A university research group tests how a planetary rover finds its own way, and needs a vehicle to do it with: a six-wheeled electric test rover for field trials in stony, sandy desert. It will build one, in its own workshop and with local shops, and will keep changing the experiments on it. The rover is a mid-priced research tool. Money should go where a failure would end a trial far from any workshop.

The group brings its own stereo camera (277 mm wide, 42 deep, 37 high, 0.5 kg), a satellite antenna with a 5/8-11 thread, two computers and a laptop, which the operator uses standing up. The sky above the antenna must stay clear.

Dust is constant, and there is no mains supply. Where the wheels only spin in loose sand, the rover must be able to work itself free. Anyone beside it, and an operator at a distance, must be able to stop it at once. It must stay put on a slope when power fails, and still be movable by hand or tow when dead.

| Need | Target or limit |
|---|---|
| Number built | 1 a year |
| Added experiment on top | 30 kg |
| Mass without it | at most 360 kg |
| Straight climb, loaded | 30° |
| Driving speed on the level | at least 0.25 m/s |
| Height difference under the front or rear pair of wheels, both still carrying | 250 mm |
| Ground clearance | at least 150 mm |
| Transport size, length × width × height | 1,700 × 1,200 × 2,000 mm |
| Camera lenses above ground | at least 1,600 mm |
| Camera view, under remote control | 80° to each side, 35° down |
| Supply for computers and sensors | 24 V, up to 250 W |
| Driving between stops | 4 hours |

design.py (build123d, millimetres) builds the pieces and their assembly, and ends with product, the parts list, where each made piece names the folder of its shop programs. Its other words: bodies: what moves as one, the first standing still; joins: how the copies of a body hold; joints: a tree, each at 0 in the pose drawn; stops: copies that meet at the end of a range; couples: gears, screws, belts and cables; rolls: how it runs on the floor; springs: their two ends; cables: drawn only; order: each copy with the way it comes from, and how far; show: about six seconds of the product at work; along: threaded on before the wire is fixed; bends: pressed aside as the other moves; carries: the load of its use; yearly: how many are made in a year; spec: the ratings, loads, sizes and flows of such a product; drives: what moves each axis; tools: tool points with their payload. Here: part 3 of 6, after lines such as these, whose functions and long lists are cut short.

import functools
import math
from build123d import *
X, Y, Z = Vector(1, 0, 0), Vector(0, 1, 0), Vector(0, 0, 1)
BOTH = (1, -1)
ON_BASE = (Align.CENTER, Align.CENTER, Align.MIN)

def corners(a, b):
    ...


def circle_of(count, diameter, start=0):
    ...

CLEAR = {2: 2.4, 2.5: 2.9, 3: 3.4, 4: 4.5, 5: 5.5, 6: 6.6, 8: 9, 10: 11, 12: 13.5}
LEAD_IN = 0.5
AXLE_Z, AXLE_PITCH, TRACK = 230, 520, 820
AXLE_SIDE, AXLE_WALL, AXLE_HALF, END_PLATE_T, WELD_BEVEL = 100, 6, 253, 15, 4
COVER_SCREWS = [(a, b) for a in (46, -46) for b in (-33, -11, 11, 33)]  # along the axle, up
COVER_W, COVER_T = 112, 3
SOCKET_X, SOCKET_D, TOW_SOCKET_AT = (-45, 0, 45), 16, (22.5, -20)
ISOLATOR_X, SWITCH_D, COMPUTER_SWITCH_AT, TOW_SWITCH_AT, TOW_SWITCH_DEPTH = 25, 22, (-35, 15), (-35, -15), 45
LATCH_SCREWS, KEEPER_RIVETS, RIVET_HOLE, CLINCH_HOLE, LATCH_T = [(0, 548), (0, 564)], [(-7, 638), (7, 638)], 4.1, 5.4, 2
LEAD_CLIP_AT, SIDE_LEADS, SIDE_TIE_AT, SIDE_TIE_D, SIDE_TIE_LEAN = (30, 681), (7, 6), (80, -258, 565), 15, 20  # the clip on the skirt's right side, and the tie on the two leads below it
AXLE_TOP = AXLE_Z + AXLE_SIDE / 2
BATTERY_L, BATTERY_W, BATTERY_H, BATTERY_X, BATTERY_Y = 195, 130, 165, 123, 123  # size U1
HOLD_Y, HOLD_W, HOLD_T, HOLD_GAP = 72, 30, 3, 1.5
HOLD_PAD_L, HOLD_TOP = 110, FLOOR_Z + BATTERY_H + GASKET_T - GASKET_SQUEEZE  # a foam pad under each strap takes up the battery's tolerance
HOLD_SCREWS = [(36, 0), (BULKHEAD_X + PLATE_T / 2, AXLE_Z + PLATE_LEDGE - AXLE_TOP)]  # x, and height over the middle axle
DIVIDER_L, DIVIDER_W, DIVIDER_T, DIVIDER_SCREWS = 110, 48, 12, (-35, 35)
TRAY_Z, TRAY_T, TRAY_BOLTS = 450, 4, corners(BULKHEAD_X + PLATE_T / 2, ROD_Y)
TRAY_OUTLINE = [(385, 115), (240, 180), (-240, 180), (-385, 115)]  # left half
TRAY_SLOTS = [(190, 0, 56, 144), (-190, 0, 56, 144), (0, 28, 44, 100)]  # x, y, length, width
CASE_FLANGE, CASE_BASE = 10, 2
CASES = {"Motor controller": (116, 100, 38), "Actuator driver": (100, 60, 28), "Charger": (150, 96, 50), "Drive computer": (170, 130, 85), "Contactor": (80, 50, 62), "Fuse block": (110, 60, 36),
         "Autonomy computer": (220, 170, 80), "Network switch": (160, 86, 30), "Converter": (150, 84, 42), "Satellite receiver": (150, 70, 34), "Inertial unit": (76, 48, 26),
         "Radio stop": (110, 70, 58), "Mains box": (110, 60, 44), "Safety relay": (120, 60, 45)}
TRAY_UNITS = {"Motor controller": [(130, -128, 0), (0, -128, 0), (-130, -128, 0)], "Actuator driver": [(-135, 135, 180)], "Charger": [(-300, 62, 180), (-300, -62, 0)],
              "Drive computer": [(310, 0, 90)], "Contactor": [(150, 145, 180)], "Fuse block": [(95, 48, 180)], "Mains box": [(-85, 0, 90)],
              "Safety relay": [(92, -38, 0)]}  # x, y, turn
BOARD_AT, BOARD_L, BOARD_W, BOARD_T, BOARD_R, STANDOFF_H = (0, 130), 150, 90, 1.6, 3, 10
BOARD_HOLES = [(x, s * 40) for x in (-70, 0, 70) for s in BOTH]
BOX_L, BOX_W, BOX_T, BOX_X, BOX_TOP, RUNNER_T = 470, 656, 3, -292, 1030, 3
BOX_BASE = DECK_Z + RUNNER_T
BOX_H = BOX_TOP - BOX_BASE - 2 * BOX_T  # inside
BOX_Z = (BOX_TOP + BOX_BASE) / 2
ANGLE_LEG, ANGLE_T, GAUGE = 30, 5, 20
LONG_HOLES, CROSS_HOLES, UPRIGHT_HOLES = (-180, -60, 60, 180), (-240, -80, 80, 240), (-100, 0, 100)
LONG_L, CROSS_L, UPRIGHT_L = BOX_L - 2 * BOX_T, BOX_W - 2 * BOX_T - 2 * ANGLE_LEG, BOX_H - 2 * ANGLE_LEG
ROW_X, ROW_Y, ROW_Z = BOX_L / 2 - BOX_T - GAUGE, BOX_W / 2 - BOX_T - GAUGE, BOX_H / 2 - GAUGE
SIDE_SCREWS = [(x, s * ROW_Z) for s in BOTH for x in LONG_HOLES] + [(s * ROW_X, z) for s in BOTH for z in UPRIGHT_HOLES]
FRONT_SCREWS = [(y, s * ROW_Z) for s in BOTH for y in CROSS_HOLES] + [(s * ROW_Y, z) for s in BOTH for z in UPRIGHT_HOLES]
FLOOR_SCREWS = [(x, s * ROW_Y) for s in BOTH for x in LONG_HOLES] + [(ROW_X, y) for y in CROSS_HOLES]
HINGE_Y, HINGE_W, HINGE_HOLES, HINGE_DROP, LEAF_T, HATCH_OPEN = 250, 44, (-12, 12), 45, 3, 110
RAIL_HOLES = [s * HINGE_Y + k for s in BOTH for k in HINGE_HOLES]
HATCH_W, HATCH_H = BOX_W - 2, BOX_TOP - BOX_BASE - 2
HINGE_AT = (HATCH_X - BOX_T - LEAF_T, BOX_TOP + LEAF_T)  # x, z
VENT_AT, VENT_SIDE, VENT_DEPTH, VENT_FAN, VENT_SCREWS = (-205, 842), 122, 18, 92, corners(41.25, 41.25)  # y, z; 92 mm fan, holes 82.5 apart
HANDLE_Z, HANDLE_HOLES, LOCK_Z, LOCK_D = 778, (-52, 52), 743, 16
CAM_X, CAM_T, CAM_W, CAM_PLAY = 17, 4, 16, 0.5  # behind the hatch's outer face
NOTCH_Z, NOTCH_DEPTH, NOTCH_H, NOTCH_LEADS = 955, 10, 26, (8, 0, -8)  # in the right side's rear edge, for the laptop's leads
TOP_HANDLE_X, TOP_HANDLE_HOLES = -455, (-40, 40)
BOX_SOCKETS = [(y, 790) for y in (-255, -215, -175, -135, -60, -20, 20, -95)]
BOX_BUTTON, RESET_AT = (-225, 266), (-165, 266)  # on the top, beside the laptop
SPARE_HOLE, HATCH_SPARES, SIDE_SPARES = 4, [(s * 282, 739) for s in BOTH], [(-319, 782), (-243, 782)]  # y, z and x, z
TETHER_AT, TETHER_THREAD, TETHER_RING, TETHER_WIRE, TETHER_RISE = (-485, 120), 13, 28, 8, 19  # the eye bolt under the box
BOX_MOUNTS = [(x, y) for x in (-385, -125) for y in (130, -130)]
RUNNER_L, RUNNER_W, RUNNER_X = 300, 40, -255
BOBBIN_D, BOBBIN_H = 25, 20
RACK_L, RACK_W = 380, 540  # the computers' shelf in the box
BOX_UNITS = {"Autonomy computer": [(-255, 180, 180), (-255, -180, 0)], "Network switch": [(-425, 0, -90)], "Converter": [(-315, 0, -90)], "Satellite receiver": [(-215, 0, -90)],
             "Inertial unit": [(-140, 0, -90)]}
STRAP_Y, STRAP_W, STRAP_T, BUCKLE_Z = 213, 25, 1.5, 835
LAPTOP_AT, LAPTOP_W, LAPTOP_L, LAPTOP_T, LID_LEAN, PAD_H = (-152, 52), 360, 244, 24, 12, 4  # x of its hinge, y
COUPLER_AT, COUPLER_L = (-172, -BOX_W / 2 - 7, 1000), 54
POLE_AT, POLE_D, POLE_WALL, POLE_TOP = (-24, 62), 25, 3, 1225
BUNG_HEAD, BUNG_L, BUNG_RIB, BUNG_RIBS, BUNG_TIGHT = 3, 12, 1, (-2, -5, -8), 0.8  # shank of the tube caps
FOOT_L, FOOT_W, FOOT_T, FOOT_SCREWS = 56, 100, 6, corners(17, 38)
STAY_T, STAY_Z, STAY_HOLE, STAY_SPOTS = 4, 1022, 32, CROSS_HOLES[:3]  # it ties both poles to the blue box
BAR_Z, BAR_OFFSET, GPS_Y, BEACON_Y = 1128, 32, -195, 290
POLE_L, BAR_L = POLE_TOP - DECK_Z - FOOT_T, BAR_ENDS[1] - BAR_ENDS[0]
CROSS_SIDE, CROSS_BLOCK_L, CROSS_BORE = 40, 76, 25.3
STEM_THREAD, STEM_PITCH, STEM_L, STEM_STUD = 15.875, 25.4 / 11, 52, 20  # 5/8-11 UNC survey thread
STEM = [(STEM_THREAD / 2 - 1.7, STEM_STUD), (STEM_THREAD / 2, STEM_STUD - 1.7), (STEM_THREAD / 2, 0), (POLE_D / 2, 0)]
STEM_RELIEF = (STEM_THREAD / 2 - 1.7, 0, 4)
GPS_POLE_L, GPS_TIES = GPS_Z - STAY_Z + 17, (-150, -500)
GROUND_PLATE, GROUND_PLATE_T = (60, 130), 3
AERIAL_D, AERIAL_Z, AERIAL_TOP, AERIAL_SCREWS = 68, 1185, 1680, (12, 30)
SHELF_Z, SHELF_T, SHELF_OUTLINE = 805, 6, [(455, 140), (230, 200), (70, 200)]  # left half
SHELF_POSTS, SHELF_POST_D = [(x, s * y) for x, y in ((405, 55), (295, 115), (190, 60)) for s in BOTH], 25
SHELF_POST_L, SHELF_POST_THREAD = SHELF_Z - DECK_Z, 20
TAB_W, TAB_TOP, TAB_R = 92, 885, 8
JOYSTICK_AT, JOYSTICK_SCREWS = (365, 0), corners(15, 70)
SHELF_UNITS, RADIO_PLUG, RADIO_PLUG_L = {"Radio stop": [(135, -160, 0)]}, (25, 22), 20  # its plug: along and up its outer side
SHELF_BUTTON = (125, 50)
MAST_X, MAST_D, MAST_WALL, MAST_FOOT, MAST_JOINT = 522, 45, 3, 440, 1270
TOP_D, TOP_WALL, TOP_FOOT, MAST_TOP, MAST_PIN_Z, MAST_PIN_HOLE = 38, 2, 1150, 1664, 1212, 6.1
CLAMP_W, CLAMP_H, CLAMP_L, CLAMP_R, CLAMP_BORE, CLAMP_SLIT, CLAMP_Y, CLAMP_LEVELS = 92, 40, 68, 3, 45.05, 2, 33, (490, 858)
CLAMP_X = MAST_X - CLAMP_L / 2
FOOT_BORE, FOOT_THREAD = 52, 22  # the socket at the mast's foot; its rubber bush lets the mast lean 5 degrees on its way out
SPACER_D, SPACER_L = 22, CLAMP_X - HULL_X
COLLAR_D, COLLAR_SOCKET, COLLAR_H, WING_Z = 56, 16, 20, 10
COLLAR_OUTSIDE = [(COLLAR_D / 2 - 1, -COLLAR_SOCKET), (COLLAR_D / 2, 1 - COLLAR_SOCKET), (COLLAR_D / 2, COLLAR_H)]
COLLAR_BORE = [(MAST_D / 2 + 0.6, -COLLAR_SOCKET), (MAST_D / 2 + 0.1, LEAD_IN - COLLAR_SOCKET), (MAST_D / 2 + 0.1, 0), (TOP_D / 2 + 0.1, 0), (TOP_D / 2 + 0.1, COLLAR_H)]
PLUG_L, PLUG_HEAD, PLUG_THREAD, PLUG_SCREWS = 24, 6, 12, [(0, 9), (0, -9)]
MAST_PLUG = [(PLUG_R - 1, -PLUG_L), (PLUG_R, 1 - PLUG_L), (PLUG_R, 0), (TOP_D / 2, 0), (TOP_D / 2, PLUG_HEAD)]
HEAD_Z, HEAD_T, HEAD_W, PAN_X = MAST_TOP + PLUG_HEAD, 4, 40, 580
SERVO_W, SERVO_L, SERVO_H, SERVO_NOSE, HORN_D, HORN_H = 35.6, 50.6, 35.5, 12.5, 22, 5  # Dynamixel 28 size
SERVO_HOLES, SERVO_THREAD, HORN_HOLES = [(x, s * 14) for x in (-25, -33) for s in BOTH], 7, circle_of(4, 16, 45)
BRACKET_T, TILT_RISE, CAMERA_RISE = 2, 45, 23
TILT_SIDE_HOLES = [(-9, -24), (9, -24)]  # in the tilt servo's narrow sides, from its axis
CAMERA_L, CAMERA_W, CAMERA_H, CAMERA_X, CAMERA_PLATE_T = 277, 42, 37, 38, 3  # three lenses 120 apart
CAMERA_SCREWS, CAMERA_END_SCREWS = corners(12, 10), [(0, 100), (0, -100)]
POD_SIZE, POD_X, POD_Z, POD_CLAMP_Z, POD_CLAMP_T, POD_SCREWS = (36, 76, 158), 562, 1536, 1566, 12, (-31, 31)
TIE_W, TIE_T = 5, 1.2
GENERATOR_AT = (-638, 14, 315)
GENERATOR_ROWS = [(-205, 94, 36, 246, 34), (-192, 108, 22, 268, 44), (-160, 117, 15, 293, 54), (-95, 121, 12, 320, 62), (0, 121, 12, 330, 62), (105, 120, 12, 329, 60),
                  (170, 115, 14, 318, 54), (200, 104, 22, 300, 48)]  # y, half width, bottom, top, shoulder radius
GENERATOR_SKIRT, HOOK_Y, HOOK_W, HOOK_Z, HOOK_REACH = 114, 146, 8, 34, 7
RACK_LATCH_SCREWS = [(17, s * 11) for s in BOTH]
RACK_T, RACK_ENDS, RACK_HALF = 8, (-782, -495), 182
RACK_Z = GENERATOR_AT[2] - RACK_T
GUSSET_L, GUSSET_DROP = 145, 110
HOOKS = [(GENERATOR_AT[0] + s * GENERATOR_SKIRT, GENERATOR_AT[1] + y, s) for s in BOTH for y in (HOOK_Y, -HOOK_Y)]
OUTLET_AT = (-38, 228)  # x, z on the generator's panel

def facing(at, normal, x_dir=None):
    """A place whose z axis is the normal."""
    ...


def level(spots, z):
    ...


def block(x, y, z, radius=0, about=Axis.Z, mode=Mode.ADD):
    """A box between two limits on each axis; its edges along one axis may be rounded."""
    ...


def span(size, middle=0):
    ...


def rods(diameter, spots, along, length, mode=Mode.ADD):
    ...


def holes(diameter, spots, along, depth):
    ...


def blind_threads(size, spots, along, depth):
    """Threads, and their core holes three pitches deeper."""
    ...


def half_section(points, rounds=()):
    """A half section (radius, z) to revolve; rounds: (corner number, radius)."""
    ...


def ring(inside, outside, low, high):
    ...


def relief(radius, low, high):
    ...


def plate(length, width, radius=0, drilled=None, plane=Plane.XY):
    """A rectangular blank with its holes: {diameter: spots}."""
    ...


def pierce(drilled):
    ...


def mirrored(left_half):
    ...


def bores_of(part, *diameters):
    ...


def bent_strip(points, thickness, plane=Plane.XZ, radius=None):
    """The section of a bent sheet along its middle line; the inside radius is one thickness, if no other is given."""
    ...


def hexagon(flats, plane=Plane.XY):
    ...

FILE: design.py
def make_battery_strap():
    leg, middle, top = BATTERY_W / 2 + HOLD_GAP + HOLD_T / 2, HOLD_T / 2, HOLD_TOP - AXLE_TOP + HOLD_T / 2
    (inner, low), (outer, high) = ((x - BATTERY_X, z) for x, z in HOLD_SCREWS)
    with BuildPart() as part:
        extrude(bent_strip([(inner - 9, low + middle), (-leg, low + middle), (-leg, top), (leg, top), (leg, high + middle), (outer + 7, high + middle)], HOLD_T), HOLD_W / 2, both=True)
        holes(CLEAR[6], [(inner, 0, low), (outer, 0, high)], Z, HOLD_T)
    return part.part


def make_battery_divider():
    with BuildPart() as part:
        extrude(plate(DIVIDER_L, DIVIDER_W, 5, {6: [(x, 0) for x in DIVIDER_SCREWS]}), DIVIDER_T)
    return part.part


def case_holes(kind):
    length, width, _ = CASES[kind]
    reach = (length - CASE_FLANGE) / 2
    return corners(reach, width / 2 - 12) if width > 90 else [(reach, 0), (-reach, 0)]


def unit_places(units, z):
    """For each kind of unit, where its copies stand."""
    return {kind: [Pos(x, y, z) * Rot(0, 0, turn) for x, y, turn in spots] for kind, spots in units.items()}


def unit_screws(units):
    return [tuple((place * Pos(*hole)).position)[:2] for kind, places in unit_places(units, 0).items() for place in places for hole in case_holes(kind)]


@functools.cache
def make_case(kind):
    """A bought electronic unit on its flanged base, with a row of keyed plugs along its +y side."""
    length, width, height = CASES[kind]
    body = length - 2 * CASE_FLANGE
    with BuildPart() as part:
        extrude(plate(length, width, 3, {CLEAR[4]: case_holes(kind)}), CASE_BASE)
        block(span(body), (-width / 2, width / 2 - 8), (CASE_BASE, height), 3)
        with Locations((0, width / 2 - 5, 14)), GridLocations(body / 4, 0, 4, 1):
            Box(body / 4 - 3, 10, 14)
        if kind in ("Motor controller", "Charger", "Drive computer", "Autonomy computer"):
            with Locations((0, -4, height)), GridLocations(12, 0, int(body // 12) - 1, 1):
                Box(7, width, 14, mode=Mode.SUBTRACT)  # cooling fins
    return part.part


def make_radio_plug():
    with BuildPart() as part:
        extrude(hexagon(16), 4)
        revolve(half_section([(0, 4), (7.5, 4), (7.5, RADIO_PLUG_L - 6), (4.5, RADIO_PLUG_L), (0, RADIO_PLUG_L)]), Axis.Z)
    return part.part


BOARD_POSTS = [(BOARD_AT[0] + x, BOARD_AT[1] + y) for x, y in BOARD_HOLES]


def make_electronics_tray():
    with BuildPart() as part:
        with BuildSketch() as blank:
            Polygon(*mirrored(TRAY_OUTLINE), align=None)
            fillet(blank.vertices(), 15)
            for x, y, length, width in TRAY_SLOTS:
                with Locations((x, y)):
                    RectangleRounded(length, width, 12, mode=Mode.SUBTRACT)
            pierce({CLEAR[6]: TRAY_BOLTS, 4: unit_screws(TRAY_UNITS), 3: BOARD_POSTS})
        extrude(amount=TRAY_T, dir=Z)
    return part.part


def make_edge_trim():
    """It lines a slot of the tray in which leads move with the slide."""
    _, _, length, width = TRAY_SLOTS[0]
    with BuildPart() as part:
        extrude(plate(length, width, 12), TRAY_T)
        for z in (-1, TRAY_T):
            extrude(plate(length + 8, width + 8, 16, plane=Plane.XY.offset(z)), 1)
        extrude(plate(length - 2, width - 2, 11, plane=Plane.XY.offset(-1)), TRAY_T + 2, mode=Mode.SUBTRACT)
    return part.part


def make_stop_board():
    with BuildPart() as part:
        extrude(plate(BOARD_L, BOARD_W, BOARD_R, {3.2: BOARD_HOLES}), BOARD_T)
    return part.part


def make_board_standoff():
    with BuildPart() as part:
        extrude(hexagon(5.5), STANDOFF_H)
        rods(3, [(0, 0, 0)], -Z, 5)
        holes(3, [(0, 0, STANDOFF_H)], -Z, 7)
    return part.part


# ================================================================ Blue box
def in_box(spots):
    return [(x - BOX_X, y) for x, y in spots]


def box_angle(length, first_leg, second_leg):
    """A 30 x 30 x 5 angle along x with its corner on the axis, and M5 threads in its legs."""
    with BuildPart() as part:
        with BuildSketch(Plane.YZ):
            Polygon((0, 0), (ANGLE_LEG, 0), (ANGLE_LEG, ANGLE_T), (ANGLE_T, ANGLE_T), (ANGLE_T, ANGLE_LEG), (0, ANGLE_LEG), align=None)
        extrude(amount=length / 2, both=True)
        holes(5, [(x, GAUGE, 0) for x in first_leg], Z, ANGLE_T)
        if second_leg:
            holes(5, [(x, 0, GAUGE) for x in second_leg], Y, ANGLE_T)
    return part.part


def make_long_angle():
    return box_angle(LONG_L, LONG_HOLES, LONG_HOLES)


def make_cross_angle():
    return box_angle(CROSS_L, CROSS_HOLES, CROSS_HOLES)


def make_upright_angle():
    return box_angle(UPRIGHT_L, UPRIGHT_HOLES, UPRIGHT_HOLES)


def make_hinge_rail():
    return box_angle(CROSS_L, RAIL_HOLES, ())


def make_box_floor():
    with BuildPart() as part:
        extrude(plate(BOX_L, BOX_W, 0, {CLEAR[5]: FLOOR_SCREWS, CLEAR[6]: in_box([*BOX_MOUNTS, TETHER_AT])}), BOX_T)
        block(span(CAM_T + 2, -BOX_L / 2 - BOX_T + CAM_X - CAM_PLAY + CAM_T / 2 + 1), span(56), (0, BOX_T), 1, mode=Mode.SUBTRACT)  # the lock's cam drops in here
    return part.part


def make_tether_eye():
    """Its collar bears on z = 0, and its eye opens along x."""
    with BuildPart() as part:
        revolve(half_section([(0, -TETHER_THREAD), (3, -TETHER_THREAD), (3, 0), (10, 0), (10, 2), (6, 6), (0, 6)]), Axis.Z)
        with Locations(facing((0, 0, TETHER_RISE), X)):
            Torus(TETHER_RING / 2, TETHER_WIRE / 2)
    return part.part


def make_box_top():
    with BuildPart() as part:
        handle = [(TOP_HANDLE_X - BOX_X, y) for y in TOP_HANDLE_HOLES]
        extrude(plate(BOX_L, BOX_W, 0, {CLEAR[5]: FLOOR_SCREWS + [(-ROW_X, y) for y in RAIL_HOLES] + handle, SWITCH_D + 0.3: in_box([BOX_BUTTON]),
                                        SOCKET_D + 0.3: in_box([RESET_AT])}), BOX_T)
    return part.part


def make_left_box_side():
    with BuildPart() as part:
        extrude(plate(BOX_L, BOX_H, 0, {CLEAR[5]: SIDE_SCREWS}), BOX_T)
    return part.part


def make_right_box_side():
    with BuildPart() as part:
        add(make_left_box_side())
        holes(SPARE_HOLE, [(x - BOX_X, z - BOX_Z, 0) for x, z in SIDE_SPARES], Z, BOX_T)
        block(span(2 * NOTCH_DEPTH, -BOX_L / 2), span(NOTCH_H, NOTCH_Z - BOX_Z), (0, BOX_T), 3, mode=Mode.SUBTRACT)
    return part.part


def make_lead_grommet():
    """A split grommet that slides into the notch and grips three leads; the shut hatch keeps it there."""
    with BuildPart() as part:
        block(span(2 * NOTCH_DEPTH), span(NOTCH_H), (0, BOX_T), 3)
        for z in (-2, BOX_T):
            block(span(2 * NOTCH_DEPTH + 5), span(NOTCH_H + 5), (z, z + 2), 5)
        block((-NOTCH_H, 0), span(2 * NOTCH_H), (-2, BOX_T + 2), mode=Mode.SUBTRACT)
        holes(5, [(NOTCH_DEPTH / 2, y, -2) for y in NOTCH_LEADS], Z, BOX_T + 4)
    return part.part


def make_box_front():
    with BuildPart() as part:
        with BuildSketch():
            add(plate(BOX_W - 2 * BOX_T, BOX_H, 0, {CLEAR[5]: FRONT_SCREWS, SOCKET_D + 0.3: [(y, z - BOX_Z) for y, z in BOX_SOCKETS]}))
            with Locations((-VENT_AT[0], 0)), GridLocations(0, 12, 1, 8):
                SlotOverall(100, 6, mode=Mode.SUBTRACT)  # air outlet
        extrude(amount=BOX_T)
    return part.part


HATCH_HINGE_BOLTS = [(y, HINGE_AT[1] - HINGE_DROP - BOX_Z) for y in RAIL_HOLES]
VENT_SPOT = (-VENT_AT[0], VENT_AT[1] - BOX_Z)
VENT_BOLTS = [(VENT_SPOT[0] + x, VENT_SPOT[1] + y) for x, y in VENT_SCREWS]
HANDLE_BOLTS = [(x, HANDLE_Z - BOX_Z) for x in HANDLE_HOLES]


def make_hatch():
    """Seen from behind the rover; z = 0 is its inner face."""
    with BuildPart() as part:
        extrude(plate(HATCH_W, HATCH_H, 2, {CLEAR[5]: HATCH_HINGE_BOLTS, CLEAR[4]: VENT_BOLTS, CLEAR[6]: HANDLE_BOLTS, VENT_FAN - 4: [VENT_SPOT], LOCK_D + 0.3: [(0, LOCK_Z - BOX_Z)],
                                            SPARE_HOLE: [(y, z - BOX_Z) for y, z in HATCH_SPARES]}), BOX_T)
    return part.part


def make_hinge_leaf():
    """The fixed half of a friction hinge about y; its lugs stop the hatch."""
    reach = BOX_X - ROW_X - HINGE_AT[0]
    a, b = (math.radians(HATCH_OPEN + k) for k in (0, 45))
    with BuildPart() as part:
        block((6, reach + 9), span(HINGE_W), (-LEAF_T, 0), 3)
        for s in BOTH:
            ends = (s * 10.1, s * HINGE_W / 2)
            block((0, 10), ends, (-LEAF_T, 0))
            rods(10, [(0, ends[0], 0)], s * Y, abs(ends[1] - ends[0]))
            with BuildSketch(Plane.XZ.offset(-ends[0])):
                Polygon((0, 0), (-9 * math.sin(a), -9 * math.cos(a)), (-9 * math.sin(b), -9 * math.cos(b)), align=None)
            extrude(amount=abs(ends[1] - ends[0]), dir=s * Y)
        rods(5, [(0, -HINGE_W / 2, 0)], Y, HINGE_W)
        holes(CLEAR[5], [(reach, y, 0) for y in HINGE_HOLES], -Z, LEAF_T)
    return part.part


def make_hinge_flap():
    with BuildPart() as part:
        block((0, LEAF_T), span(HINGE_W), (-HINGE_DROP - 8, -5.5))
        block((0, LEAF_T), span(20), (-6, 0))
        rods(10, [(0, -10, 0)], Y, 20)
        holes(5, [(0, -10, 0)], Y, 20)
        holes(CLEAR[5], [(0, y, -HINGE_DROP) for y in HINGE_HOLES], X, LEAF_T)
    return part.part


def make_vent():
    side = VENT_SIDE - 12
    with BuildPart() as part:
        extrude(plate(VENT_SIDE, VENT_SIDE, 4), VENT_DEPTH)
        holes(VENT_FAN - 4, [(0, 0, 0)], Z, 10)
        block(span(side), span(side), (10, VENT_DEPTH), mode=Mode.SUBTRACT)
        with Locations((0, 0, VENT_DEPTH - 3.5)):
            with GridLocations(0, 9.5, 1, 11):
                Box(side + 2, 6.5, 2, rotation=(-40, 0, 0))  # louvres
            Box(1.42 * side, 6, 7, rotation=(0, 0, 45))
        holes(4, level(VENT_SCREWS, 0), Z, 9)
    return part.part


def make_hatch_handle():
    reach = HANDLE_HOLES[1]
    with BuildPart() as part:
        block(span(2 * reach + 18), span(22), (-20, 42), 14, Axis.Y)
        block(span(2 * reach - 18), span(22), (-20, 30), 6, Axis.Y, Mode.SUBTRACT)
        block(span(200), span(22), (-20, 0), mode=Mode.SUBTRACT)
        holes(6, [(x, 0, 0) for x in HANDLE_HOLES], Z, 14)
    return part.part


def make_top_handle():
    with BuildPart() as part:
        extrude(plate(26, 104, 4, {CLEAR[5]: [(0, y) for y in TOP_HANDLE_HOLES]}), 2)
        with BuildSketch(Plane.XY.offset(2)):
            with Locations((-18, 0)):
                RectangleRounded(62, 124, 12)
                RectangleRounded(42, 100, 5, mode=Mode.SUBTRACT)
            with Locations((0, 0)):
                Rectangle(30, 98, mode=Mode.SUBTRACT)
        extrude(amount=10)
    return part.part


def make_lock_body():
    """A quarter-turn lock; the hatch's outer face is z = 0."""
    with BuildPart() as part:
        revolve(half_section([(4.03, 1 - CAM_X), (SOCKET_D / 2, 1 - CAM_X), (SOCKET_D / 2, 0), (10, 0), (9, 3), (4.03, 3)]), Axis.Z)
    return part.part


def make_lock_spindle():
    with BuildPart() as part:
        revolve(half_section([(0, -CAM_X), (6, -CAM_X), (6, 0.9 - CAM_X), (4, 0.9 - CAM_X), (4, 3.1), (6, 3.1), (6, 8), (0, 8)]), Axis.Z)
        block(span(3), span(14), (7, 20), 1)
        block(span(6.5), span(6.5), (-CAM_X, 0.1 - CAM_X - CAM_T))
        holes(4, [(0, 0, -CAM_X - CAM_T)], Z, 9)
    return part.part


def make_lock_cam():
    with BuildPart() as part:
        block(span(CAM_W), (BOX_BASE - LOCK_Z + 0.5, CAM_W / 2), (-CAM_T, 0), 4)
        block(span(6.55), span(6.55), (-CAM_T, 0), mode=Mode.SUBTRACT)
    return part.part


def make_box_runner():
    with BuildPart() as part:
        extrude(plate(RUNNER_L, RUNNER_W, 6, {CLEAR[6]: [(x - RUNNER_X, 0) for x, y in BOX_MOUNTS if y > 0]}), RUNNER_T)
    return part.part


def make_bobbin():
    with BuildPart() as part:
        Cylinder(BOBBIN_D / 2, BOBBIN_H, align=ON_BASE)
        rods(6, [(0, 0, 0)], -Z, 18)
        holes(6, [(0, 0, BOBBIN_H)], -Z, 9)
    return part.part


def make_computer_shelf():
    with BuildPart() as part:
        extrude(plate(RACK_L, RACK_W, 12, {CLEAR[6]: in_box(BOX_MOUNTS), 4: in_box(unit_screws(BOX_UNITS))}), TRAY_T)
    return part.part


def make_strap():
    """A 25 mm strap over the hatch, with its cam buckle; the origin is the box's middle."""
    x, z = (-BOX_L / 2 - BOX_T, 0), span(BOX_TOP - BOX_BASE)  # its hook-and-loop ends lie under the laptop and the floor
    with BuildPart() as part:
        block((x[0] - STRAP_T, x[1]), span(STRAP_W), (z[0] - STRAP_T, z[1] + STRAP_T), STRAP_T, Axis.Y)
        block((x[0] - 12, x[0] - 1), span(STRAP_W + 4), span(46, BUCKLE_Z - BOX_Z), 4, Axis.Y)
        block(x, span(STRAP_W), z, mode=Mode.SUBTRACT)
    return part.part


def make_laptop_base():
    """The origin is under its hinge edge; the user stands at -x."""
    with BuildPart() as part:
        block((-LAPTOP_L, 0), span(LAPTOP_W), (0, LAPTOP_T), 10)
        with Locations((-92, 0, LAPTOP_T)), GridLocations(19, 19, 6, 16):
            Box(16, 16, 3)
        block((-235, -175), span(90), (LAPTOP_T - 1, LAPTOP_T), 3, mode=Mode.SUBTRACT)  # touch pad
        block((-20, 0), span(LAPTOP_W - 8), (LAPTOP_T, LAPTOP_T + 8))
    return part.part


def lid_frame():
    return Pos(-6, 0, LAPTOP_T + 8) * Rot(0, LID_LEAN, 0)


def make_laptop_lid():
    with BuildPart() as part:
        with Locations(lid_frame()):
            block(span(11), span(LAPTOP_W), (-4, LAPTOP_L - 6), 7, Axis.X)
            block((-5.5, -3), span(LAPTOP_W - 36), (30, LAPTOP_L - 32), mode=Mode.SUBTRACT)
            holes(6, [(-5.5, 0, LAPTOP_L - 19)], X, 1.5)  # webcam
            block((-5.5, -4), span(16, -45), span(5, LAPTOP_L - 15), mode=Mode.SUBTRACT)  # catch
        block(span(60), span(LAPTOP_W), (0, LAPTOP_T + 8), mode=Mode.SUBTRACT)
    return part.part


def make_laptop_screen():
    with BuildPart() as part:
        with Locations(lid_frame()):
            block((-4, -3), span(LAPTOP_W - 37), (30.5, LAPTOP_L - 32.5))
    return part.part

def make_laptop_pad():
    with BuildPart() as part:
        extrude(plate(50, 50, 4), PAD_H)
    return part.part


def make_bundle_tie(bore, width):
    with BuildPart() as part:
        revolve(ring(bore, bore + 2, *span(width)), Axis.Z)
    return part.part


def make_lead_clip():
    """It holds two leads side by side, along y."""
    width, height = sum(SIDE_LEADS) + 3, max(SIDE_LEADS) + 3
    with BuildPart() as part:
        extrude(plate(28, 28, 3), 2)
        block(span(width + 3), span(12), (0, height + 1.5), 2, Axis.Y)
        block(span(width), span(12), (2, height), 1, Axis.Y, Mode.SUBTRACT)
    return part.part


def make_lead_coupler():
    """A USB plug and socket in one of the laptop's leads."""
    with BuildPart() as part:
        block(span(18), span(10), span(COUPLER_L), 3)
        chamfer(part.edges().group_by(Axis.Z)[0] + part.edges().group_by(Axis.Z)[-1], 2)
        holes(5, [(0, 0, -COUPLER_L / 2)], Z, COUPLER_L)
    return part.part


def make_whip():
    with BuildPart() as part:
        revolve(half_section([(0, 0), (15, 0), (14, 14), (5, 30), (3, 48), (1, 50), (1, 185), (0, 185)]), Axis.Z)
    return part.part


# ================================================================ Antenna bar
def tube(diameter, wall, length):
    with BuildPart() as part:
        revolve(ring(diameter - 2 * wall, diameter, 0, length), Axis.Z)
    return part.part


def make_antenna_pole():
    return tube(POLE_D, POLE_WALL, POLE_L)


def make_antenna_bar():
    return tube(POLE_D, POLE_WALL, BAR_L)


def make_tube_cap():
    """Three ribs grip the tube's bore; their flanks lead in."""
    crest = POLE_D / 2 - POLE_WALL + BUNG_TIGHT / 2
    root = crest - BUNG_RIB
    ribs = [point for z in BUNG_RIBS for point in ((root, z), (crest, z), (crest, z - BUNG_RIB), (root, z - 2 * BUNG_RIB))]
    with BuildPart() as part:
        revolve(half_section([(0, BUNG_HEAD), (POLE_D / 2, BUNG_HEAD), (POLE_D / 2, 0), (root, 0), *ribs, (root, -BUNG_L), (0, -BUNG_L)], [(1, 2)]), Axis.Z)
    return part.part


def make_pole_foot():
    with BuildPart() as part:
        extrude(plate(FOOT_L, FOOT_W, 8, {CLEAR[6]: FOOT_SCREWS, 10: [(0, 0)]}), FOOT_T)
    return part.part


def make_pole_stay():
    """x = 0 lies on the blue box's front wall, and z = 0 is the underside of the flange that the pole passes."""
    reach, middle, drop = POLE_AT[0] - BOX_X - BOX_L / 2, STAY_T / 2, BOX_Z + ROW_Z - STAY_Z
    with BuildPart() as part:
        extrude(bent_strip([(middle, drop - 10), (middle, middle), (reach + STAY_HOLE / 2 + 7, middle)], STAY_T, Plane.XZ.offset(-STAY_SPOTS[1])),
                STAY_SPOTS[2] - STAY_SPOTS[1] + 12, both=True)
        fillet(part.edges().filter_by(Axis.Z).group_by(Axis.X)[-1], 10)
        holes(STAY_HOLE, [(reach, y, 0) for y in (POLE_AT[1], GPS_Y)], Z, STAY_T)
        holes(CLEAR[5], [(0, y, drop) for y in STAY_SPOTS], X, STAY_T)
    return part.part


def make_cross_clamp():
    """The bar runs along y at -x, the pole or stem along z at +x."""
    with BuildPart() as part:
        Box(CROSS_BLOCK_L, CROSS_SIDE, CROSS_SIDE)
        holes(CROSS_BORE, [(-BAR_OFFSET / 2, -CROSS_SIDE / 2, 0)], Y, CROSS_SIDE)
        holes(CROSS_BORE, [(BAR_OFFSET / 2, 0, -CROSS_SIDE / 2)], Z, CROSS_SIDE)
        for s in BOTH:
            holes(8, [(s * CROSS_BLOCK_L / 2, 0, 0)], -s * X, (CROSS_BLOCK_L - BAR_OFFSET) / 2)
    return part.part


def threaded_stem(length):
    with BuildPart() as part:
        revolve(half_section([(0, STEM_STUD), *STEM, (POLE_D / 2, -length), (0, -length)]), Axis.Z)
        relief(*STEM_RELIEF)
    return part.part


def make_antenna_stem():
    return threaded_stem(STEM_L)


def make_satellite_pole():
    return threaded_stem(GPS_POLE_L)


def make_ground_plate():
    with BuildPart() as part:
        extrude(plate(*GROUND_PLATE, 6, {16.2: [(0, -35)]}), GROUND_PLATE_T)
    return part.part


def make_satellite_antenna():
    with BuildPart() as part:
        with BuildSketch(Plane.XZ):
            with BuildLine():
                Polyline((0, 82), (0, 22), (STEM_THREAD / 2, 22), (STEM_THREAD / 2, 0), (15, 0), (15, 14), (40, 17), (48, 34))
                ThreePointArc((48, 34), (72, 40), (90, 50))
                Polyline((90, 50), (93, 50), (93, 57), (89, 58))
                ThreePointArc((89, 58), (48, 76), (0, 82))
            make_face()
        revolve(axis=Axis.Z)
        holes(7, level(circle_of(8, 160, 22.5), 49), -Z, 12)  # the cover's screws
    return part.part


def make_tube_aerial():
    length = AERIAL_TOP - AERIAL_Z
    with BuildPart() as part:
        revolve(half_section([(0, length), (AERIAL_D / 2, length), (AERIAL_D / 2, 0), (CROSS_BORE / 2, 0), (CROSS_BORE / 2, POLE_TOP - AERIAL_Z), (0, POLE_TOP - AERIAL_Z)], [(1, 5)]), Axis.Z)
        holes(6, [(AERIAL_D / 2, 0, z) for z in AERIAL_SCREWS], -X, AERIAL_D / 2)
    return part.part


BEACON_BASE = 48


def make_beacon_base():
    with BuildPart() as part:
        revolve(half_section([(0, BEACON_BASE), (29, BEACON_BASE), (34, 8), (34, 0), (STEM_THREAD / 2, 0), (STEM_THREAD / 2, 24), (0, 24)]), Axis.Z)
    return part.part


def make_beacon_lens():
    with BuildPart() as part:
        revolve(half_section([(0, 0), (28, 0), (26, 38), (0, 38)], [(2, 12)]), Axis.Z)
    return part.part


# ================================================================ Front shelf
JOYSTICK_BOLTS = [(JOYSTICK_AT[0] + x, JOYSTICK_AT[1] + y) for x, y in JOYSTICK_SCREWS]


def on_shelf(spots):
    return [(x - CLAMP_X, y) for x, y in spots]


def make_front_shelf():
    """z = 0 is its underside, and x = 0 the outer face of the tab that holds the mast."""
    with BuildPart() as part:
        with BuildSketch() as blank:
            Polygon(*on_shelf(mirrored(SHELF_OUTLINE)), align=None)
            fillet(blank.vertices(), 10)
            pierce({CLEAR[8]: on_shelf(SHELF_POSTS), CLEAR[5]: on_shelf(JOYSTICK_BOLTS), 4: on_shelf(unit_screws(SHELF_UNITS)), SWITCH_D + 0.3: on_shelf([SHELF_BUTTON])})
        extrude(amount=SHELF_T, dir=Z)
        middle = SHELF_T / 2
        extrude(bent_strip([(SHELF_OUTLINE[0][0] - CLAMP_X - 5, middle), (-middle, middle), (-middle, TAB_TOP - SHELF_Z)], SHELF_T, radius=TAB_R), TAB_W / 2, both=True)
        holes(CLEAR[8], [(0, s * CLAMP_Y, CLAMP_LEVELS[1] - SHELF_Z) for s in BOTH], -X, SHELF_T)
    return part.part


def make_shelf_post():
    with BuildPart() as part:
        Cylinder(SHELF_POST_D / 2, SHELF_POST_L, align=ON_BASE)
        chamfer(part.edges().filter_by(GeomType.CIRCLE), LEAD_IN)
        blind_threads(8, [(0, 0, 0)], Z, SHELF_POST_THREAD)
        blind_threads(8, [(0, 0, SHELF_POST_L)], -Z, SHELF_POST_THREAD)
    return part.part


def make_joystick():
    with BuildPart() as part:
        for z, length, width, radius in ((6, 190, 200, 40), (24, 184, 194, 40), (46, 96, 100, 40)):
            add(plate(length, width, radius, plane=Plane.XY.offset(z)))
        loft(ruled=True)
        rods(18, level(JOYSTICK_SCREWS, 0), Z, 7)
        rods(54, [(0, 0, 45)], Z, 15)  # gaiter
        with BuildSketch(Plane.XY.offset(60)):
            with Locations((0, -14)):
                Ellipse(36, 42)  # hand rest
        extrude(amount=7)
        for z, x, a, b in ((66, 0, 21, 18), (100, 4, 19, 16), (135, 12, 23, 19), (160, 16, 27, 21), (180, 26, 25, 21), (203, 34, 30, 25)):
            with BuildSketch(Plane.XY.offset(z)):
                with Locations((x, 0.25 * z - 16)):
                    Ellipse(a, b)
        loft()
        rods(11, [(30, 35 + y, 202) for y in (-14, 0, 14)], Z, 7)  # buttons
        holes(5, level(JOYSTICK_SCREWS, 0), Z, 12)
    return part.part


# ================================================================ Mast and camera head
def make_lower_mast():
    with BuildPart() as part:
        add(tube(MAST_D, MAST_WALL, MAST_JOINT - MAST_FOOT))
        holes(MAST_PIN_HOLE, [(-MAST_D / 2, 0, MAST_PIN_Z - MAST_FOOT)], X, MAST_D)
    return part.part


def make_upper_mast():
    with BuildPart() as part:
        add(tube(TOP_D, TOP_WALL, MAST_TOP - TOP_FOOT))
        holes(MAST_PIN_HOLE, [(-TOP_D / 2, 0, MAST_PIN_Z - TOP_FOOT)], X, TOP_D)
    return part.part


def make_mast_clamp():
    """A slit block; the bolt on the slit's side draws it shut round the mast."""
    with BuildPart() as part:
        extrude(plate(CLAMP_L, CLAMP_W, CLAMP_R, {CLAMP_BORE: [(0, 0)]}), CLAMP_H / 2, both=True)
        block(span(CLAMP_SLIT), (0, CLAMP_W / 2), span(CLAMP_H), mode=Mode.SUBTRACT)
        holes(CLEAR[8], [(-CLAMP_L / 2, s * CLAMP_Y, 0) for s in BOTH], X, CLAMP_L)
    return part.part


def make_mast_socket():
    """The mast's foot slips into its rubber bush."""
    with BuildPart() as part:
        extrude(plate(CLAMP_L, CLAMP_W, CLAMP_R, {FOOT_BORE: [(0, 0)]}), CLAMP_H / 2, both=True)
        chamfer(max(bores_of(part, FOOT_BORE), key=lambda e: e.arc_center.Z), LEAD_IN)
        blind_threads(8, [(-CLAMP_L / 2, s * CLAMP_Y, 0) for s in BOTH], X, FOOT_THREAD)
    return part.part


def make_mast_bush():
    """Its mouth is flared for the mast, two ribs grip it, and its lower lip springs out under the socket."""
    r, bore, half = FOOT_BORE / 2, MAST_D / 2 + 0.2, CLAMP_H / 2
    ribs = [point for z in (10, -10) for point in ((bore, z + 2), (MAST_D / 2 - 0.5, z + 1), (MAST_D / 2 - 0.5, z - 1), (bore, z - 2))]
    with BuildPart() as part:
        revolve(half_section([(bore, -half - 2), (r, -half - 2), (r + 1.5, -half), (r, -half), (r, half), (r + 4, half), (r + 4, half + 3), (r - 0.5, half + 3), (bore, half - 3), *ribs]), Axis.Z)
    return part.part


def make_mast_spacer():
    with BuildPart() as part:
        revolve(ring(CLEAR[8], SPACER_D, 0, SPACER_L), Axis.Z)
    return part.part


def make_mast_collar():
    with BuildPart() as part:
        revolve(half_section([*COLLAR_OUTSIDE, *reversed(COLLAR_BORE)]), Axis.Z)
        holes(8, [(-COLLAR_D / 2, 0, WING_Z)], X, COLLAR_D / 2)
    return part.part


WING_L = 45


def make_wing_screw():
    """z = 0 is its tip."""
    with BuildPart() as part:
        revolve(half_section([(0, 0), (3.4, 0), (4, 0.6), (4, WING_L), (9, WING_L), (9, WING_L + 22), (0, WING_L + 22)]), Axis.Z)
        block(span(52), span(9), (WING_L + 8, WING_L + 28), 8, Axis.Y)
    return part.part


def make_mast_plug():
    with BuildPart() as part:
        revolve(half_section([(0, -PLUG_L), *MAST_PLUG, (0, PLUG_HEAD)]), Axis.Z)
        blind_threads(5, level(PLUG_SCREWS, PLUG_HEAD), -Z, PLUG_THREAD)
    return part.part


def make_head_plate():
    """The origin is on the pan axis."""
    mast = MAST_X - PAN_X
    with BuildPart() as part:
        with BuildSketch():
            with Locations(((mast - TOP_D / 2 + 18) / 2, 0)):
                RectangleRounded(18 - mast + TOP_D / 2, HEAD_W, 12)
            pierce({HORN_D + 3: [(0, 0)], CLEAR[2.5]: SERVO_HOLES, CLEAR[5]: [(mast + x, y) for x, y in PLUG_SCREWS]})
        extrude(amount=HEAD_T)
    return part.part


SERVO_SIDE_SPOTS = [(z, s * SERVO_W / 2, y - SERVO_H / 2, s) for s in BOTH for y, z in TILT_SIDE_HOLES]


def make_servo_case():
    """The horn stands on z = 0; the case lies toward -x."""
    with BuildPart() as part:
        block((SERVO_NOSE - SERVO_L, SERVO_NOSE), span(SERVO_W), (-SERVO_H, 0), 3)
        holes(10.06, [(0, 0, 0)], -Z, SERVO_H)
        holes(2.5, level(SERVO_HOLES, 0), -Z, SERVO_THREAD)
        for x, y, z, s in SERVO_SIDE_SPOTS:
            holes(2.5, [(x, y, z)], -s * Y, SERVO_THREAD)
    return part.part


def make_servo_horn():
    """Horn, output shaft and idler."""
    with BuildPart() as part:
        revolve(half_section([(0, HORN_H), (HORN_D / 2, HORN_H), (HORN_D / 2, 0.1), (5, 0.1), (5, -SERVO_H - 0.1), (HORN_D / 2, -SERVO_H - 0.1), (HORN_D / 2, -SERVO_H - HORN_H),
                              (0, -SERVO_H - HORN_H)]), Axis.Z)
        holes(2, level(HORN_HOLES, HORN_H), -Z, HORN_H - 0.1)
        holes(2, level(HORN_HOLES, -SERVO_H - HORN_H), Z, HORN_H - 0.1)
    return part.part


def make_pan_bracket():
    leg, top = (SERVO_W + BRACKET_T) / 2, TILT_RISE + TILT_SIDE_HOLES[0][1] + 6
    with BuildPart() as part:
        extrude(bent_strip([(-leg, top), (-leg, BRACKET_T / 2), (leg, BRACKET_T / 2), (leg, top)], BRACKET_T), 15, both=True)
        holes(CLEAR[2], level(HORN_HOLES, 0), Z, BRACKET_T)
        holes(CLEAR[2.5], [(-30, y, TILT_RISE + z) for y, z in TILT_SIDE_HOLES], X, 60)
    return part.part


TILT_HALF = SERVO_H / 2 + HORN_H


def make_tilt_bracket():
    """The origin is on the tilt axis, which is y."""
    leg, top, nose = TILT_HALF + BRACKET_T / 2, CAMERA_RISE + BRACKET_T / 2, CAMERA_X + 20
    with BuildPart() as part:
        extrude(bent_strip([(-leg, -13), (-leg, top), (leg, top), (leg, -13)], BRACKET_T, Plane.YZ.offset(-13)), nose + 13, dir=X)
        with BuildSketch(Plane.XZ):
            Polygon((13, -13), (nose, -13), (nose, 10), align=None)
        extrude(amount=30, both=True, mode=Mode.SUBTRACT)
        holes(CLEAR[2], [(x, -30, z) for x, z in HORN_HOLES], Y, 60)
        holes(CLEAR[3], [(CAMERA_X + x, y, CAMERA_RISE) for x, y in CAMERA_SCREWS], Z, BRACKET_T)
    return part.part


def make_camera_plate():
    with BuildPart() as part:
        with BuildSketch():
            with Locations((-5, 0)):
                RectangleRounded(CAMERA_W + 10, CAMERA_L - 20, 3)
            pierce({CLEAR[3]: CAMERA_SCREWS + CAMERA_END_SCREWS})
        extrude(amount=CAMERA_PLATE_T)
    return part.part


LENSES = [(CAMERA_W / 2, y, CAMERA_H / 2) for y in (-120, 0, 120)]


def make_stereo_camera():
    with BuildPart() as part:
        block(span(CAMERA_W), span(CAMERA_L), (0, CAMERA_H), 3, Axis.X)
        holes(24, LENSES, -X, 4)
        block((-CAMERA_W / 2 - 14, -CAMERA_W / 2), span(16, -85), span(10, CAMERA_H / 2), 2, Axis.X)  # FireWire plug
        holes(3, level(CAMERA_SCREWS + CAMERA_END_SCREWS, 0), Z, 7)
    return part.part


def make_camera_lens():
    with BuildPart() as part:
        Cylinder(11.9, 2, align=ON_BASE)
    return part.part


POD_REACH, POD_RING, POD_ARM_T = POD_X - MAST_X, TOP_D / 2 + 8, 8


def make_pod_clamp():
    with BuildPart() as part:
        with BuildSketch():
            Circle(POD_RING)
            with Locations((POD_REACH / 2, 0)):
                Rectangle(POD_REACH, 30)
            with Locations((POD_REACH - POD_ARM_T / 2, 0)):
                Rectangle(POD_ARM_T, POD_SIZE[1])
            Circle(TOP_D / 2 + 0.15, mode=Mode.SUBTRACT)
        extrude(amount=POD_CLAMP_T / 2, both=True)
        holes(6, [(-POD_RING, 0, 0)], X, POD_RING)
        holes(CLEAR[4], [(POD_REACH, y, 0) for y in POD_SCREWS], -X, POD_ARM_T)
    return part.part


def make_head_interface():
    """The servo bus interface, in a weatherproof box; x = 0 is its back."""
    depth, width, height = POD_SIZE
    with BuildPart() as part:
        block((0, depth), span(width), span(height), 5, Axis.X)
        with BuildSketch(Plane.YZ.offset(depth - 9)):
            Rectangle(width + 2, height + 2)
            RectangleRounded(width - 2, height - 2, 4, mode=Mode.SUBTRACT)
        extrude(amount=1, mode=Mode.SUBTRACT)  # the lid's seam
        holes(4, [(0, y, POD_CLAMP_Z - POD_Z) for y in POD_SCREWS], X, 10)
    return part.part


def make_cable_tie(mast, leads):
    """It lies round a tube and the leads beside it."""
    with BuildPart() as part:
        for grow, mode in ((TIE_T, Mode.ADD), (0, Mode.SUBTRACT)):
            with BuildSketch() as loop:
                Circle(mast / 2 + grow)
                for x, y, d in leads:
                    big, small, far = mast / 2 + grow, d / 2 + 1 + grow, Vector(x, y)
                    lean = math.degrees(math.acos((big - small) / far.length))
                    a, b = (far.normalized().rotate(Axis.Z, s * lean) for s in BOTH)
                    Polygon(b * big, far + b * small, far + a * small, a * big, align=None)
                    with Locations(far):
                        Circle(small)
            extrude(loop.sketch, TIE_W / 2, both=True, mode=mode)
    return part.part


# ================================================================ Generator rack
RACK_LATCH_BOLTS = [(x + s * a, y + b) for x, y, s in HOOKS for a, b in RACK_LATCH_SCREWS]
RACK_X = sum(RACK_ENDS) / 2
RACK_THREADS = [(x - RACK_X, y - GENERATOR_AT[1]) for x, y in RACK_LATCH_BOLTS]
ROOT_H = RACK_Z - (AXLE_Z - AXLE_SIDE / 2)


def make_rack_plate():
    with BuildPart() as part:
        extrude(plate(RACK_ENDS[1] - RACK_ENDS[0], 2 * RACK_HALF, 8, {4: RACK_THREADS}), RACK_T)
    return part.part


def make_rack_root():
    """It also shuts the rear axle's service window; the origin is on the pivot's axis."""
    with BuildPart() as part:
        with BuildSketch():
            with Locations((0, (ROOT_H - AXLE_SIDE) / 2)):
                Rectangle(COVER_W, ROOT_H)
            pierce({CLEAR[6]: COVER_SCREWS})
        extrude(amount=RACK_T)
    return part.part


def make_rack_gusset():
    with BuildPart() as part:
        with BuildSketch():
            Polygon((0, 0), (0, -GUSSET_DROP), (GUSSET_L - 12, 20 - GUSSET_DROP), (GUSSET_L, 0), align=None)
        extrude(amount=RACK_T / 2, both=True)
    return part.part


def make_rack_latch():
    """A toggle latch, shut; x = 0 is the side of the generator's base, in whose pocket its hook pulls down."""
    with BuildPart() as part:
        block((2, 24), span(32), (0, LATCH_T), 3)
        block((3, 13), span(13), (0, 20), 3, Axis.Y)
        block((9, 16), span(9), (8, 32), 3, Axis.Y)  # lever
        rods(5, [(5, 0, 16)], Z, HOOK_Z - 14)
        block((-HOOK_REACH, 8), span(HOOK_W), (HOOK_Z, HOOK_Z + 5), 1, Axis.Y)
        holes(CLEAR[4], level(RACK_LATCH_SCREWS, 0), Z, LATCH_T)
    return part.part


# ================================================================ Generator, bought whole; the origin is under its feet, its panel at -y
def generator_section(y, half, low, top, radius):
    with BuildSketch(Plane.XZ.offset(-y)) as sketch:
        Polygon((12 - half, low), (half - 12, low), (half, 0.5 * (low + top)), (half - 14, top), (14 - half, top), (-half, 0.5 * (low + top)), align=None)
        for height, r in ((top, radius), (0.5 * (low + top), 400), (low, 14)):
            fillet([v for v in sketch.vertices() if abs(v.Y - height) < 0.01], r)
    return sketch.sketch


def generator_body(rows, wall=0):
    rows = [(y + wall * ((k == 0) - (k == len(rows) - 1)), half - wall, low + wall, top - wall, radius - wall) for k, (y, half, low, top, radius) in enumerate(rows)]
    with BuildPart() as part:
        loft([generator_section(*row) for row in rows])
    return part.part


FILLER_Y, FILLER_Z, ENGINE_BED, CRANK_Z, GRIP_AT = -87, 342, 26, 112, (-68, 168)
CHOKE_AT, DOOR_SCREW_AT, HANDLE_HALF = (100, 296), (49, 298), 19


def make_generator_shell():
    with BuildPart() as handle:
        with BuildSketch(Plane.YZ) as outline:
            Polygon((-49, 300), (178, 300), (140, 379), (-36, 379), align=None)
            fillet(outline.vertices().group_by(Axis.Y)[-1], 24)
            with Locations((53, 338)):
                RectangleRounded(100, 40, 14, mode=Mode.SUBTRACT)
        extrude(amount=HANDLE_HALF, both=True)
        fillet([e for e in handle.edges() if abs(e.center().X) > HANDLE_HALF - 1 and e.center().Z > 301], 7)
    with BuildPart() as grooves:
        with BuildSketch(Plane.YZ.offset(-70)):
            with BuildLine():
                ThreePointArc((72, 282), (-36, 250), (-140, 192))  # the crease over the door
            trace(line_width=2)
        extrude(amount=-60)
        block(span(1.5), (-210, -180), (0, 330))  # the seam between the halves
        add(generator_body(GENERATOR_ROWS, 1), mode=Mode.SUBTRACT)
    with BuildPart() as part:
        add(generator_body(GENERATOR_ROWS))
        add(grooves.part, mode=Mode.SUBTRACT)
        with Locations((0, FILLER_Y, FILLER_Z - 62)):
            Cone(86, 46, 62, align=ON_BASE)
        add(handle.part)
        block(span(2 * GENERATOR_SKIRT), span(2 * HOOK_Y + 30), (18, 48), 6, Axis.Y)
        add(generator_body(GENERATOR_ROWS, 5), mode=Mode.SUBTRACT)
        block(span(2 * GENERATOR_SKIRT - 4), span(2 * HOOK_Y + 20), (14, ENGINE_BED))
        for s in BOTH:
            for y in (HOOK_Y, -HOOK_Y):
                block((s * (GENERATOR_SKIRT - 16), s * GENERATOR_SKIRT), span(22, y), (20, 47))
                block((s * (GENERATOR_SKIRT - HOOK_REACH - 1), s * GENERATOR_SKIRT), span(HOOK_W + 1, y), (HOOK_Z, HOOK_Z + 9), mode=Mode.SUBTRACT)
        for y in (68, 120):
            block(span(4, -GENERATOR_SKIRT), span(5, y), (27, 49), mode=Mode.SUBTRACT)  # grooves in the base
        rods(34, level(corners(75, 135), 0), Z, 18)  # feet
        holes(11, [(-HANDLE_HALF, y, 358) for y in (123, -18)], X, 9)  # screw pockets
        with BuildSketch(Plane.YZ.offset(-70)):
            for y in (-42, 140):  # the service door's seam
                with Locations((y, 190)):
                    Rectangle(2.5, 236)
            for z in (68, 312):
                with Locations((49, z)):
                    Rectangle(176, 2.5)
            with Locations((GRIP_AT[0], 134)):
                SlotOverall(150, 34, rotation=90)
            with Locations(CHOKE_AT):
                SlotOverall(56, 15)
            with Locations((-123, 179), (-128, 164), (-133, 149), *[(174, 197 + 15 * k) for k in range(4)]):
                SlotOverall(34, 6)  # louvres
            with Locations(DOOR_SCREW_AT):
                Circle(8)
            with Locations((-173, 132), (-43, 40)):
                Circle(6.5)  # screw pockets
        extrude(amount=-60, mode=Mode.SUBTRACT)
    return part.part


def make_generator_panel():
    y = GENERATOR_ROWS[0][0]
    with BuildPart() as part:
        block(span(186), (y - 9, y), (68, 252), 16, Axis.Y)
        block(span(130), (y - 9, y - 5), (84, 196), 6, Axis.Y, Mode.SUBTRACT)
        rods(16, [(x, y - 4, z) for x in (-40, 0, 40) for z in (108, 150)], -Y, 6)
        with Locations((0, y - 5, 129)), GridLocations(15, 0, 8, 1):
            Box(8, 4, 16, mode=Mode.SUBTRACT)  # air inlet
        holes(5, [(OUTLET_AT[0] + x, y - 9, OUTLET_AT[1]) for x in (-9.5, 9.5)], Y, 9)
    return part.part


def make_generator_end_cover():
    y = GENERATOR_ROWS[-1][0]
    with BuildPart() as part:
        add(generator_body([(y, 100, 28, 294, 46), (y + 22, 93, 36, 282, 44), (y + 37, 78, 52, 260, 38)]))
        with Locations((0, y + 37, 165)), Locations(*[(0, 0, 18 * k) for k in range(-4, 5)]):
            Box(110, 12, 8, mode=Mode.SUBTRACT)
    return part.part


def make_fuel_cap():
    with BuildPart() as part:
        revolve(half_section([(0, 0), (43, 0), (41, 8), (29, 8), (29, 27), (14, 29), (12, 36), (0, 36)]), Axis.Z)
        with Locations((0, 0, 17)), PolarLocations(29, 8):
            Box(6, 9, 18)
    return part.part


def make_generator_engine():
    """50 cm3 four-stroke: crankcase, finned cylinder, crankshaft, air box, starter grip and controls."""
    with BuildPart() as part:
        block(span(130), (10, 110), (ENGINE_BED, 165), 22, Axis.Y)
        rods(46, [(0, 60, 160)], Z, 105)
        with Locations(*[(0, 60, z) for z in range(178, 250, 12)]):
            Box(76, 76, 4)
        rods(16, [(0, 10, CRANK_Z)], -Y, 80)
        block((-104, -62), (20, 120), (130, 255), 8)
        block((-114, -100), span(18, GRIP_AT[0]), span(66, GRIP_AT[1]), 6, Axis.X)
        block((-102, -94), (GRIP_AT[0] - 4, 25), span(8, GRIP_AT[1]))
        block((-101, -97), span(40, GRIP_AT[0]), (60, 210))  # the back of the starter's recess
        rods(28, [(-100, GRIP_AT[0], 82)], -X, 5)
        block((-111, -104), span(7, GRIP_AT[0]), span(28, 82), 2, Axis.X)  # engine switch
        block((-80, -70), (40, 120), (250, 280))
        block((-88, -70), span(30, CHOKE_AT[0]), span(6, CHOKE_AT[1]))  # choke lever
        rods(14, [(-70, *DOOR_SCREW_AT)], -X, 20)
        for y in (CHOKE_AT[0], DOOR_SCREW_AT[0]):
            block((-76, -70), span(12, y), (275, 299))
        rods(22, [(0, 80, 232)], Y, 45)  # exhaust
    return part.part


def make_generator_stator():
    with BuildPart() as part:
        revolve(ring(16, 50, 0, 36), Axis.Z)
        with Locations((0, 0, 22)), PolarLocations(38, 15):
            Box(32, 9, 24)
    return part.part


def make_generator_flywheel():
    with BuildPart() as part:
        revolve(half_section([(8, 38), (56, 38), (56, 8), (68, 8), (68, 46), (16, 46), (16, 62), (8, 62)]), Axis.Z)
        with Locations((0, 0, 55)), PolarLocations(48, 8):
            Box(38, 2.5, 20)  # cooling blades
    return part.part


def make_generator_silencer():
    with BuildPart() as part:
        block(span(140), (125, 178), (70, 262), 24, Axis.Y)
    return part.part


def make_generator_tank():
    with BuildPart() as part:
        block(span(150), (-150, 10), (196, 272), 26, Axis.Y)
    return part.part


def make_generator_inverter():
    with BuildPart() as part:
        block(span(150), (-150, -105), (ENGINE_BED, 196), 5)
    return part.part


def make_generator_plug():
    """A 16 A plug with a residual current and overload breaker; y = 0 is the panel's face."""
    with BuildPart() as part:
        block(span(72), (-58, 0), (-62, 12), 8)
        rods(5, [(x, 0, 0) for x in (-9.5, 9.5)], Y, 9)
    return part.part


def make_plug_grip():
    with BuildPart() as part:
        with BuildSketch(Plane.XZ.offset(8)):
            Polygon((-32, 12), (32, 12), (30, 34), (18, 42), (15, 66), (-15, 66), (-18, 42), (-30, 34), align=None)
            with Locations((0, 52)):
                RectangleRounded(18, 16, 3, mode=Mode.SUBTRACT)
        extrude(amount=42)
    return part.part
